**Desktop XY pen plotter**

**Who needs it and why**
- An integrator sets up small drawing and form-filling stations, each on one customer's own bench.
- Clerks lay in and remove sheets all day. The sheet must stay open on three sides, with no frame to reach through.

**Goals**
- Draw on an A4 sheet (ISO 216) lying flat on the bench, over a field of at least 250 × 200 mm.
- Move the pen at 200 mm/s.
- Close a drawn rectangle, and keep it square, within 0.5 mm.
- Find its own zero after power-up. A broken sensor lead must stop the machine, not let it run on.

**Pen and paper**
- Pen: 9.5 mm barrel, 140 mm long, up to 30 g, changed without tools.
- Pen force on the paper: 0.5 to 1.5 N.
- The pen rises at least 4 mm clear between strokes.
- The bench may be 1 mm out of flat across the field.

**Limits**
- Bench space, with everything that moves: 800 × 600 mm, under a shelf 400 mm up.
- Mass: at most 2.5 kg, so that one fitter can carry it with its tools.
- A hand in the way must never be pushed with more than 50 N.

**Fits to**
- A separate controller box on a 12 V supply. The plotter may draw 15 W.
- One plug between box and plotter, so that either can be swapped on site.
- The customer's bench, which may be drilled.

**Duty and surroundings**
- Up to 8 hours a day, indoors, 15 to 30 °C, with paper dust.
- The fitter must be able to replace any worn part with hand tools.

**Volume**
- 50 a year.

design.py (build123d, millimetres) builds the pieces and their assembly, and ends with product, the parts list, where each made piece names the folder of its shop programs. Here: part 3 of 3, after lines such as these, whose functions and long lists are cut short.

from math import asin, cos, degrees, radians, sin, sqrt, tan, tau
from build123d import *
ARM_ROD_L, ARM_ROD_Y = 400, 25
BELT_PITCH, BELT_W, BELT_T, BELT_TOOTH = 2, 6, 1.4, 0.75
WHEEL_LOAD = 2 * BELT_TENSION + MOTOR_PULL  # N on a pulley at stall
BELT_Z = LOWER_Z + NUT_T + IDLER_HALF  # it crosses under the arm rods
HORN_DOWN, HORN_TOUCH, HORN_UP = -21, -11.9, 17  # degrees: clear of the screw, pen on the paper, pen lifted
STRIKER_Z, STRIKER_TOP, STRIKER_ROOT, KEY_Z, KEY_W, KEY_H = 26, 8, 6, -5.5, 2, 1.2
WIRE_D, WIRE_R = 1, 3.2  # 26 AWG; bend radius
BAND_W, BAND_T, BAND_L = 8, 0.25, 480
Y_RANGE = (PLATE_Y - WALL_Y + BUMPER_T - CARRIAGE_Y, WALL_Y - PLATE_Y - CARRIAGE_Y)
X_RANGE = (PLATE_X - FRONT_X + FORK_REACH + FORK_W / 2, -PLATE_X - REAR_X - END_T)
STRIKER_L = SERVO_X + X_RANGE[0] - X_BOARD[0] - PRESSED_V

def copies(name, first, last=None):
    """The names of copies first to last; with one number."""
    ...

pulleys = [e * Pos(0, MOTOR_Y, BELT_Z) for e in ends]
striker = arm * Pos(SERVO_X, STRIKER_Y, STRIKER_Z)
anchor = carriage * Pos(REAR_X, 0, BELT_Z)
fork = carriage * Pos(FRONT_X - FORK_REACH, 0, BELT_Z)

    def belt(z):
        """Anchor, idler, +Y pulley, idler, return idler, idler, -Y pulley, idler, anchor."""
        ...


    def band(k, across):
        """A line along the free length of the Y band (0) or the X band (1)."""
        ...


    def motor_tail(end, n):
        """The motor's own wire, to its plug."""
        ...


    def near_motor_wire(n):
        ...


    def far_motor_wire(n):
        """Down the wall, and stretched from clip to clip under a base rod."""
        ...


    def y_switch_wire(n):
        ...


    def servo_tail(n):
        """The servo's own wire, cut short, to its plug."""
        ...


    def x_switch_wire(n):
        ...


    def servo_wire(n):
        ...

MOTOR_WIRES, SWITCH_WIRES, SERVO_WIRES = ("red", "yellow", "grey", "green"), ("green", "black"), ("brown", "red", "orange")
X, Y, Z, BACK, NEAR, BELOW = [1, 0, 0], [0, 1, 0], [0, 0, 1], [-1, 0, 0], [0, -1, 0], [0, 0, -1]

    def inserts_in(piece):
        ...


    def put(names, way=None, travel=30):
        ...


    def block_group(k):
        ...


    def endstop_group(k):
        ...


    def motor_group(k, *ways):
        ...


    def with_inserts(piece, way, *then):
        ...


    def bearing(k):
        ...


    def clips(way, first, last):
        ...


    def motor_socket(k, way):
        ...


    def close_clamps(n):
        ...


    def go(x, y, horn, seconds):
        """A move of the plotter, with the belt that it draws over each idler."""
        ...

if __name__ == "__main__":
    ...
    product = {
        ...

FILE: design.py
        # The controller stands in a box of its own and plugs into the base connector (DA-15, 5 A a pin). All wire is 26 AWG, good for 2.2 A.
        #   12 V, 3 A    from its double-insulated mains adapter, through a 2 A fuse and the stop switch, which cuts every drive
        #    5 V, 1 A    from its regulator behind the stop switch: servo, 0.7 A at stall
        #    5 V, 20 mA  from its logic rail: a 1 kohm pull-up on each limit input, 5 mA each
        #   pins 1-4     motor 2, windings A-C and B-D, from an A4988 driver set to 0.7 A; under a base rod
        #   pins 9-12    motor 1, likewise from a second A4988
        #   pins 13-15   servo: pulse from a timer output, 5 V, ground; over both bands
        #   pin 7        ground for both endstop boards; pin 6 stays free
        #   pins 5, 8    X and Y endstop to the limit inputs; normally closed, so a broken wire reads as tripped
        # The axes run open loop: there is no brake, encoder or fan.
        # Spiral wrap binds the wires to the bands and fills each clip, and shrink sleeves cover the solder cups; neither is drawn
        "cables": [
            *[{"d": BELT_T, "finish": "black rubber", "through": belt(BELT_Z + k * (BELT_W - BELT_T) / 4)} for k in range(-2, 3)],
            *[{"d": BAND_T, "finish": "steel", "through": band(end, k * (BAND_W - BAND_T) / 4)} for end in (0, 1) for k in range(-2, 3)],
            *[{"d": WIRE_D, "finish": f"{colour} plastic", "through": motor_tail(end, n)} for end in (0, 1) for n, colour in enumerate(MOTOR_WIRES)],
            *[{"d": WIRE_D, "finish": f"{colour} plastic", "through": wire(n)} for wire, colours in (
                (near_motor_wire, MOTOR_WIRES), (far_motor_wire, MOTOR_WIRES), (y_switch_wire, SWITCH_WIRES), (x_switch_wire, SWITCH_WIRES),
                (servo_tail, SERVO_WIRES), (servo_wire, SERVO_WIRES)) for n, colour in enumerate(colours)],
        ],
        "order": [
            *[block_group(k) for k in range(1, 9)], endstop_group(1), endstop_group(2), motor_group(1, BACK, NEAR), motor_group(2, X, Y),
            with_inserts("Motor bracket-2", NEAR, *clips(NEAR, 4, 5), *motor_socket(2, NEAR)),
            with_inserts("Y switch bracket-1", Z), with_inserts("X switch mount-1", Z),
            with_inserts("Rear block-1", BACK, put(copies("Tension screw", 2), X), put(copies("Tension nut", 2), X)),
            {"group": "lower deck", "steps": [  # every piece goes onto an axle or into a seat that is already there
                put("Lower plate-1"), *[put(f"@block {k}", BELOW) for k in range(1, 5)], put(copies("Block screw", 16), Z),
                put(copies("Idler screw", 4), BELOW), put(copies("Axle nut", 4), Z),
                *[step for k in range(1, 5) for step in (bearing(2 * k), put(f"Idler washer-{k}", Z), bearing(2 * k - 1))],
                put(copies("Idler spacer", 4), Z), put(copies("Corner post", 4), Z), put(copies("Carriage screw", 4), BELOW)]},
            {"group": "upper deck", "steps": [
                put("Upper plate-1"), *[put(f"@block {k}", BELOW) for k in range(5, 9)], put(copies("Block screw", 17, 30), Z),
                *[step for k, (insert, way) in enumerate(zip(inserts_in("Upper plate-1"), (NEAR, X)), 2)
                  for step in (put(insert, way), put(f"Band end-{k}", way), *clips(way, k + 5, k + 5))]]},
            {"group": "pen slide", "steps": [
                put("Pen holder-1"), {"put": ["Guide bush-2"], "path": [[0, 0, -8], [-20, 0, 0]]}, put("Guide bush-1", BELOW),
                put(inserts_in("Pen holder-1")[0], BACK), put("Lift screw-1", BACK),
                {"put": inserts_in("Pen holder-1")[1:], "path": [[-6, 0, 0], [0, 0, -20]]},  # drawn in hot by a screw
                put("Pen jaw-1", BELOW), put("Jaw nut-1", BELOW), put("Jaw nut-2", BELOW), put("Jaw screw-1", X),
                {"put": copies("Pen spring", 2), "path": [[0, 0, 12], [-20, 0, 0]]}]},
            {"group": "arm", "steps": [
                put("Front block-1"), put(copies("Arm rod", 2), BACK), *close_clamps(3),
                put("Servo plate-1", BACK, ARM_ROD_L + 10), put("Guide plate-1", X), put(copies("Head screw", 4), X), put(copies("Head nut", 4), BACK),
                put(["Return idler hub-1", "Return idler wheel-1"], BACK), put("Idler screw-5", Z, 40), put("Idler nut-1", BELOW),
                put("Striker-1", BACK), put("Striker nut-1", NEAR), put("Striker screw-1", X),
                put(["Servo case-1", "Servo shaft-1"], BACK), put(copies("Servo spacer", 2), Z), put(copies("Servo screw", 2), BACK), put(copies("Servo nut", 2), X),
                put("Servo horn-1", X), put("Horn screw-1", X),
                put("Band end-4", BACK), put("Socket clip-3", BACK), put("Servo socket-1", NEAR), put("Band screw-1", BACK), put("Band nut-1", X), put("Servo plug-1", NEAR),
                put("@pen slide", X), put(copies("Guide pin", 2), Z, 80)]},

            put("Motor bracket-1"), put(inserts_in("Motor bracket-1"), Y),
            put("Base connector-1", NEAR, 60), put(copies("Jack post", 2), NEAR, 60), put(copies("Jack nut", 2), Y),
            *clips(Y, 1, 3), *motor_socket(1, Y), put("Band end-1", Y), *clips(Y, 6, 6),
            put(copies("Base rod", 2), Y), *close_clamps(1), put("@lower deck", Y, 300), put("@motor bracket", Y), *close_clamps(2),
            put("@upper deck", Z), put(copies("Carriage screw", 5, 8), Z),
            put("@y switch bracket", X, 70), put("@motor 1", Z), put("@motor 2", Z),
            put(copies("Motor screw", 6) + copies("Long motor screw", 2), BELOW, 70), put(copies("Motor plug", 2), Z),
            put(copies("Board spacer", 2), Z), put("@endstop 1", Z), put(copies("Y board screw", 2), Z),
            {"put": ["Board plug-1"], "path": [[-8, 0, 0], [0, 0, 40]]},
            put("@arm", X, 270), put("@rear block", BACK), *close_clamps(4),
            {"group": "anchor", "steps": [put("Belt anchor-1"), put(copies("Belt end", 2), Z)]},  # after the belt is threaded round its wheels
            put("@anchor", BACK),  # the tension screws go in until a run to a motor sounds 110 Hz (20 N, carriage midway), and are locked
            put("@x switch mount", Z), put(copies("Mount screw", 2), Z), put("@endstop 2", Z), put(copies("X board screw", 2), Z), put("Board plug-2", Y, 70),
            put("Pen-1", Z, 100),
        ],
        "show": [
            go(X_RANGE[0] + 0.3, Y_RANGE[0] + 0.3, HORN_UP, 0.9), go(-100, -100, HORN_UP, 0.3), go(-100, -100, HORN_TOUCH, 0.2),
            go(80, -100, HORN_TOUCH, 0.9), go(80, 120, HORN_TOUCH, 1.1), go(-100, 120, HORN_TOUCH, 0.9), go(-100, -100, HORN_TOUCH, 1.1),
            go(-100, -100, HORN_UP, 0.2), go(0, 0, 0, 0.7),
        ],
        "spec": {
            "size": [454, 514, None], "volts": 12, "watts": 15,
            "grams": 1650,
            "mates": [[bracket, "NEMA 17"] for bracket in copies("Motor bracket", 2)],
            "loads": [{"on": piece, "newtons": WHEEL_LOAD, "way": way, "at": place.position} for piece, way, place in (
                ("Front block-1", BACK, fork), ("Belt anchor-1", X, anchor), ("Pulley-1", Y, pulleys[0]), ("Pulley-2", NEAR, pulleys[1]))]
                     + [{"on": "Striker-1", "newtons": 30, "way": BELOW, "at": (striker * Pos(2 - STRIKER_L, 0, STRIKER_TOP)).position}],  # a finger's knock
            "work": [{"drive": "servo", "by": "motor", "out": "Z", "travel": 9, "newtons": 2.5, "rated": 180}],
        },
    }
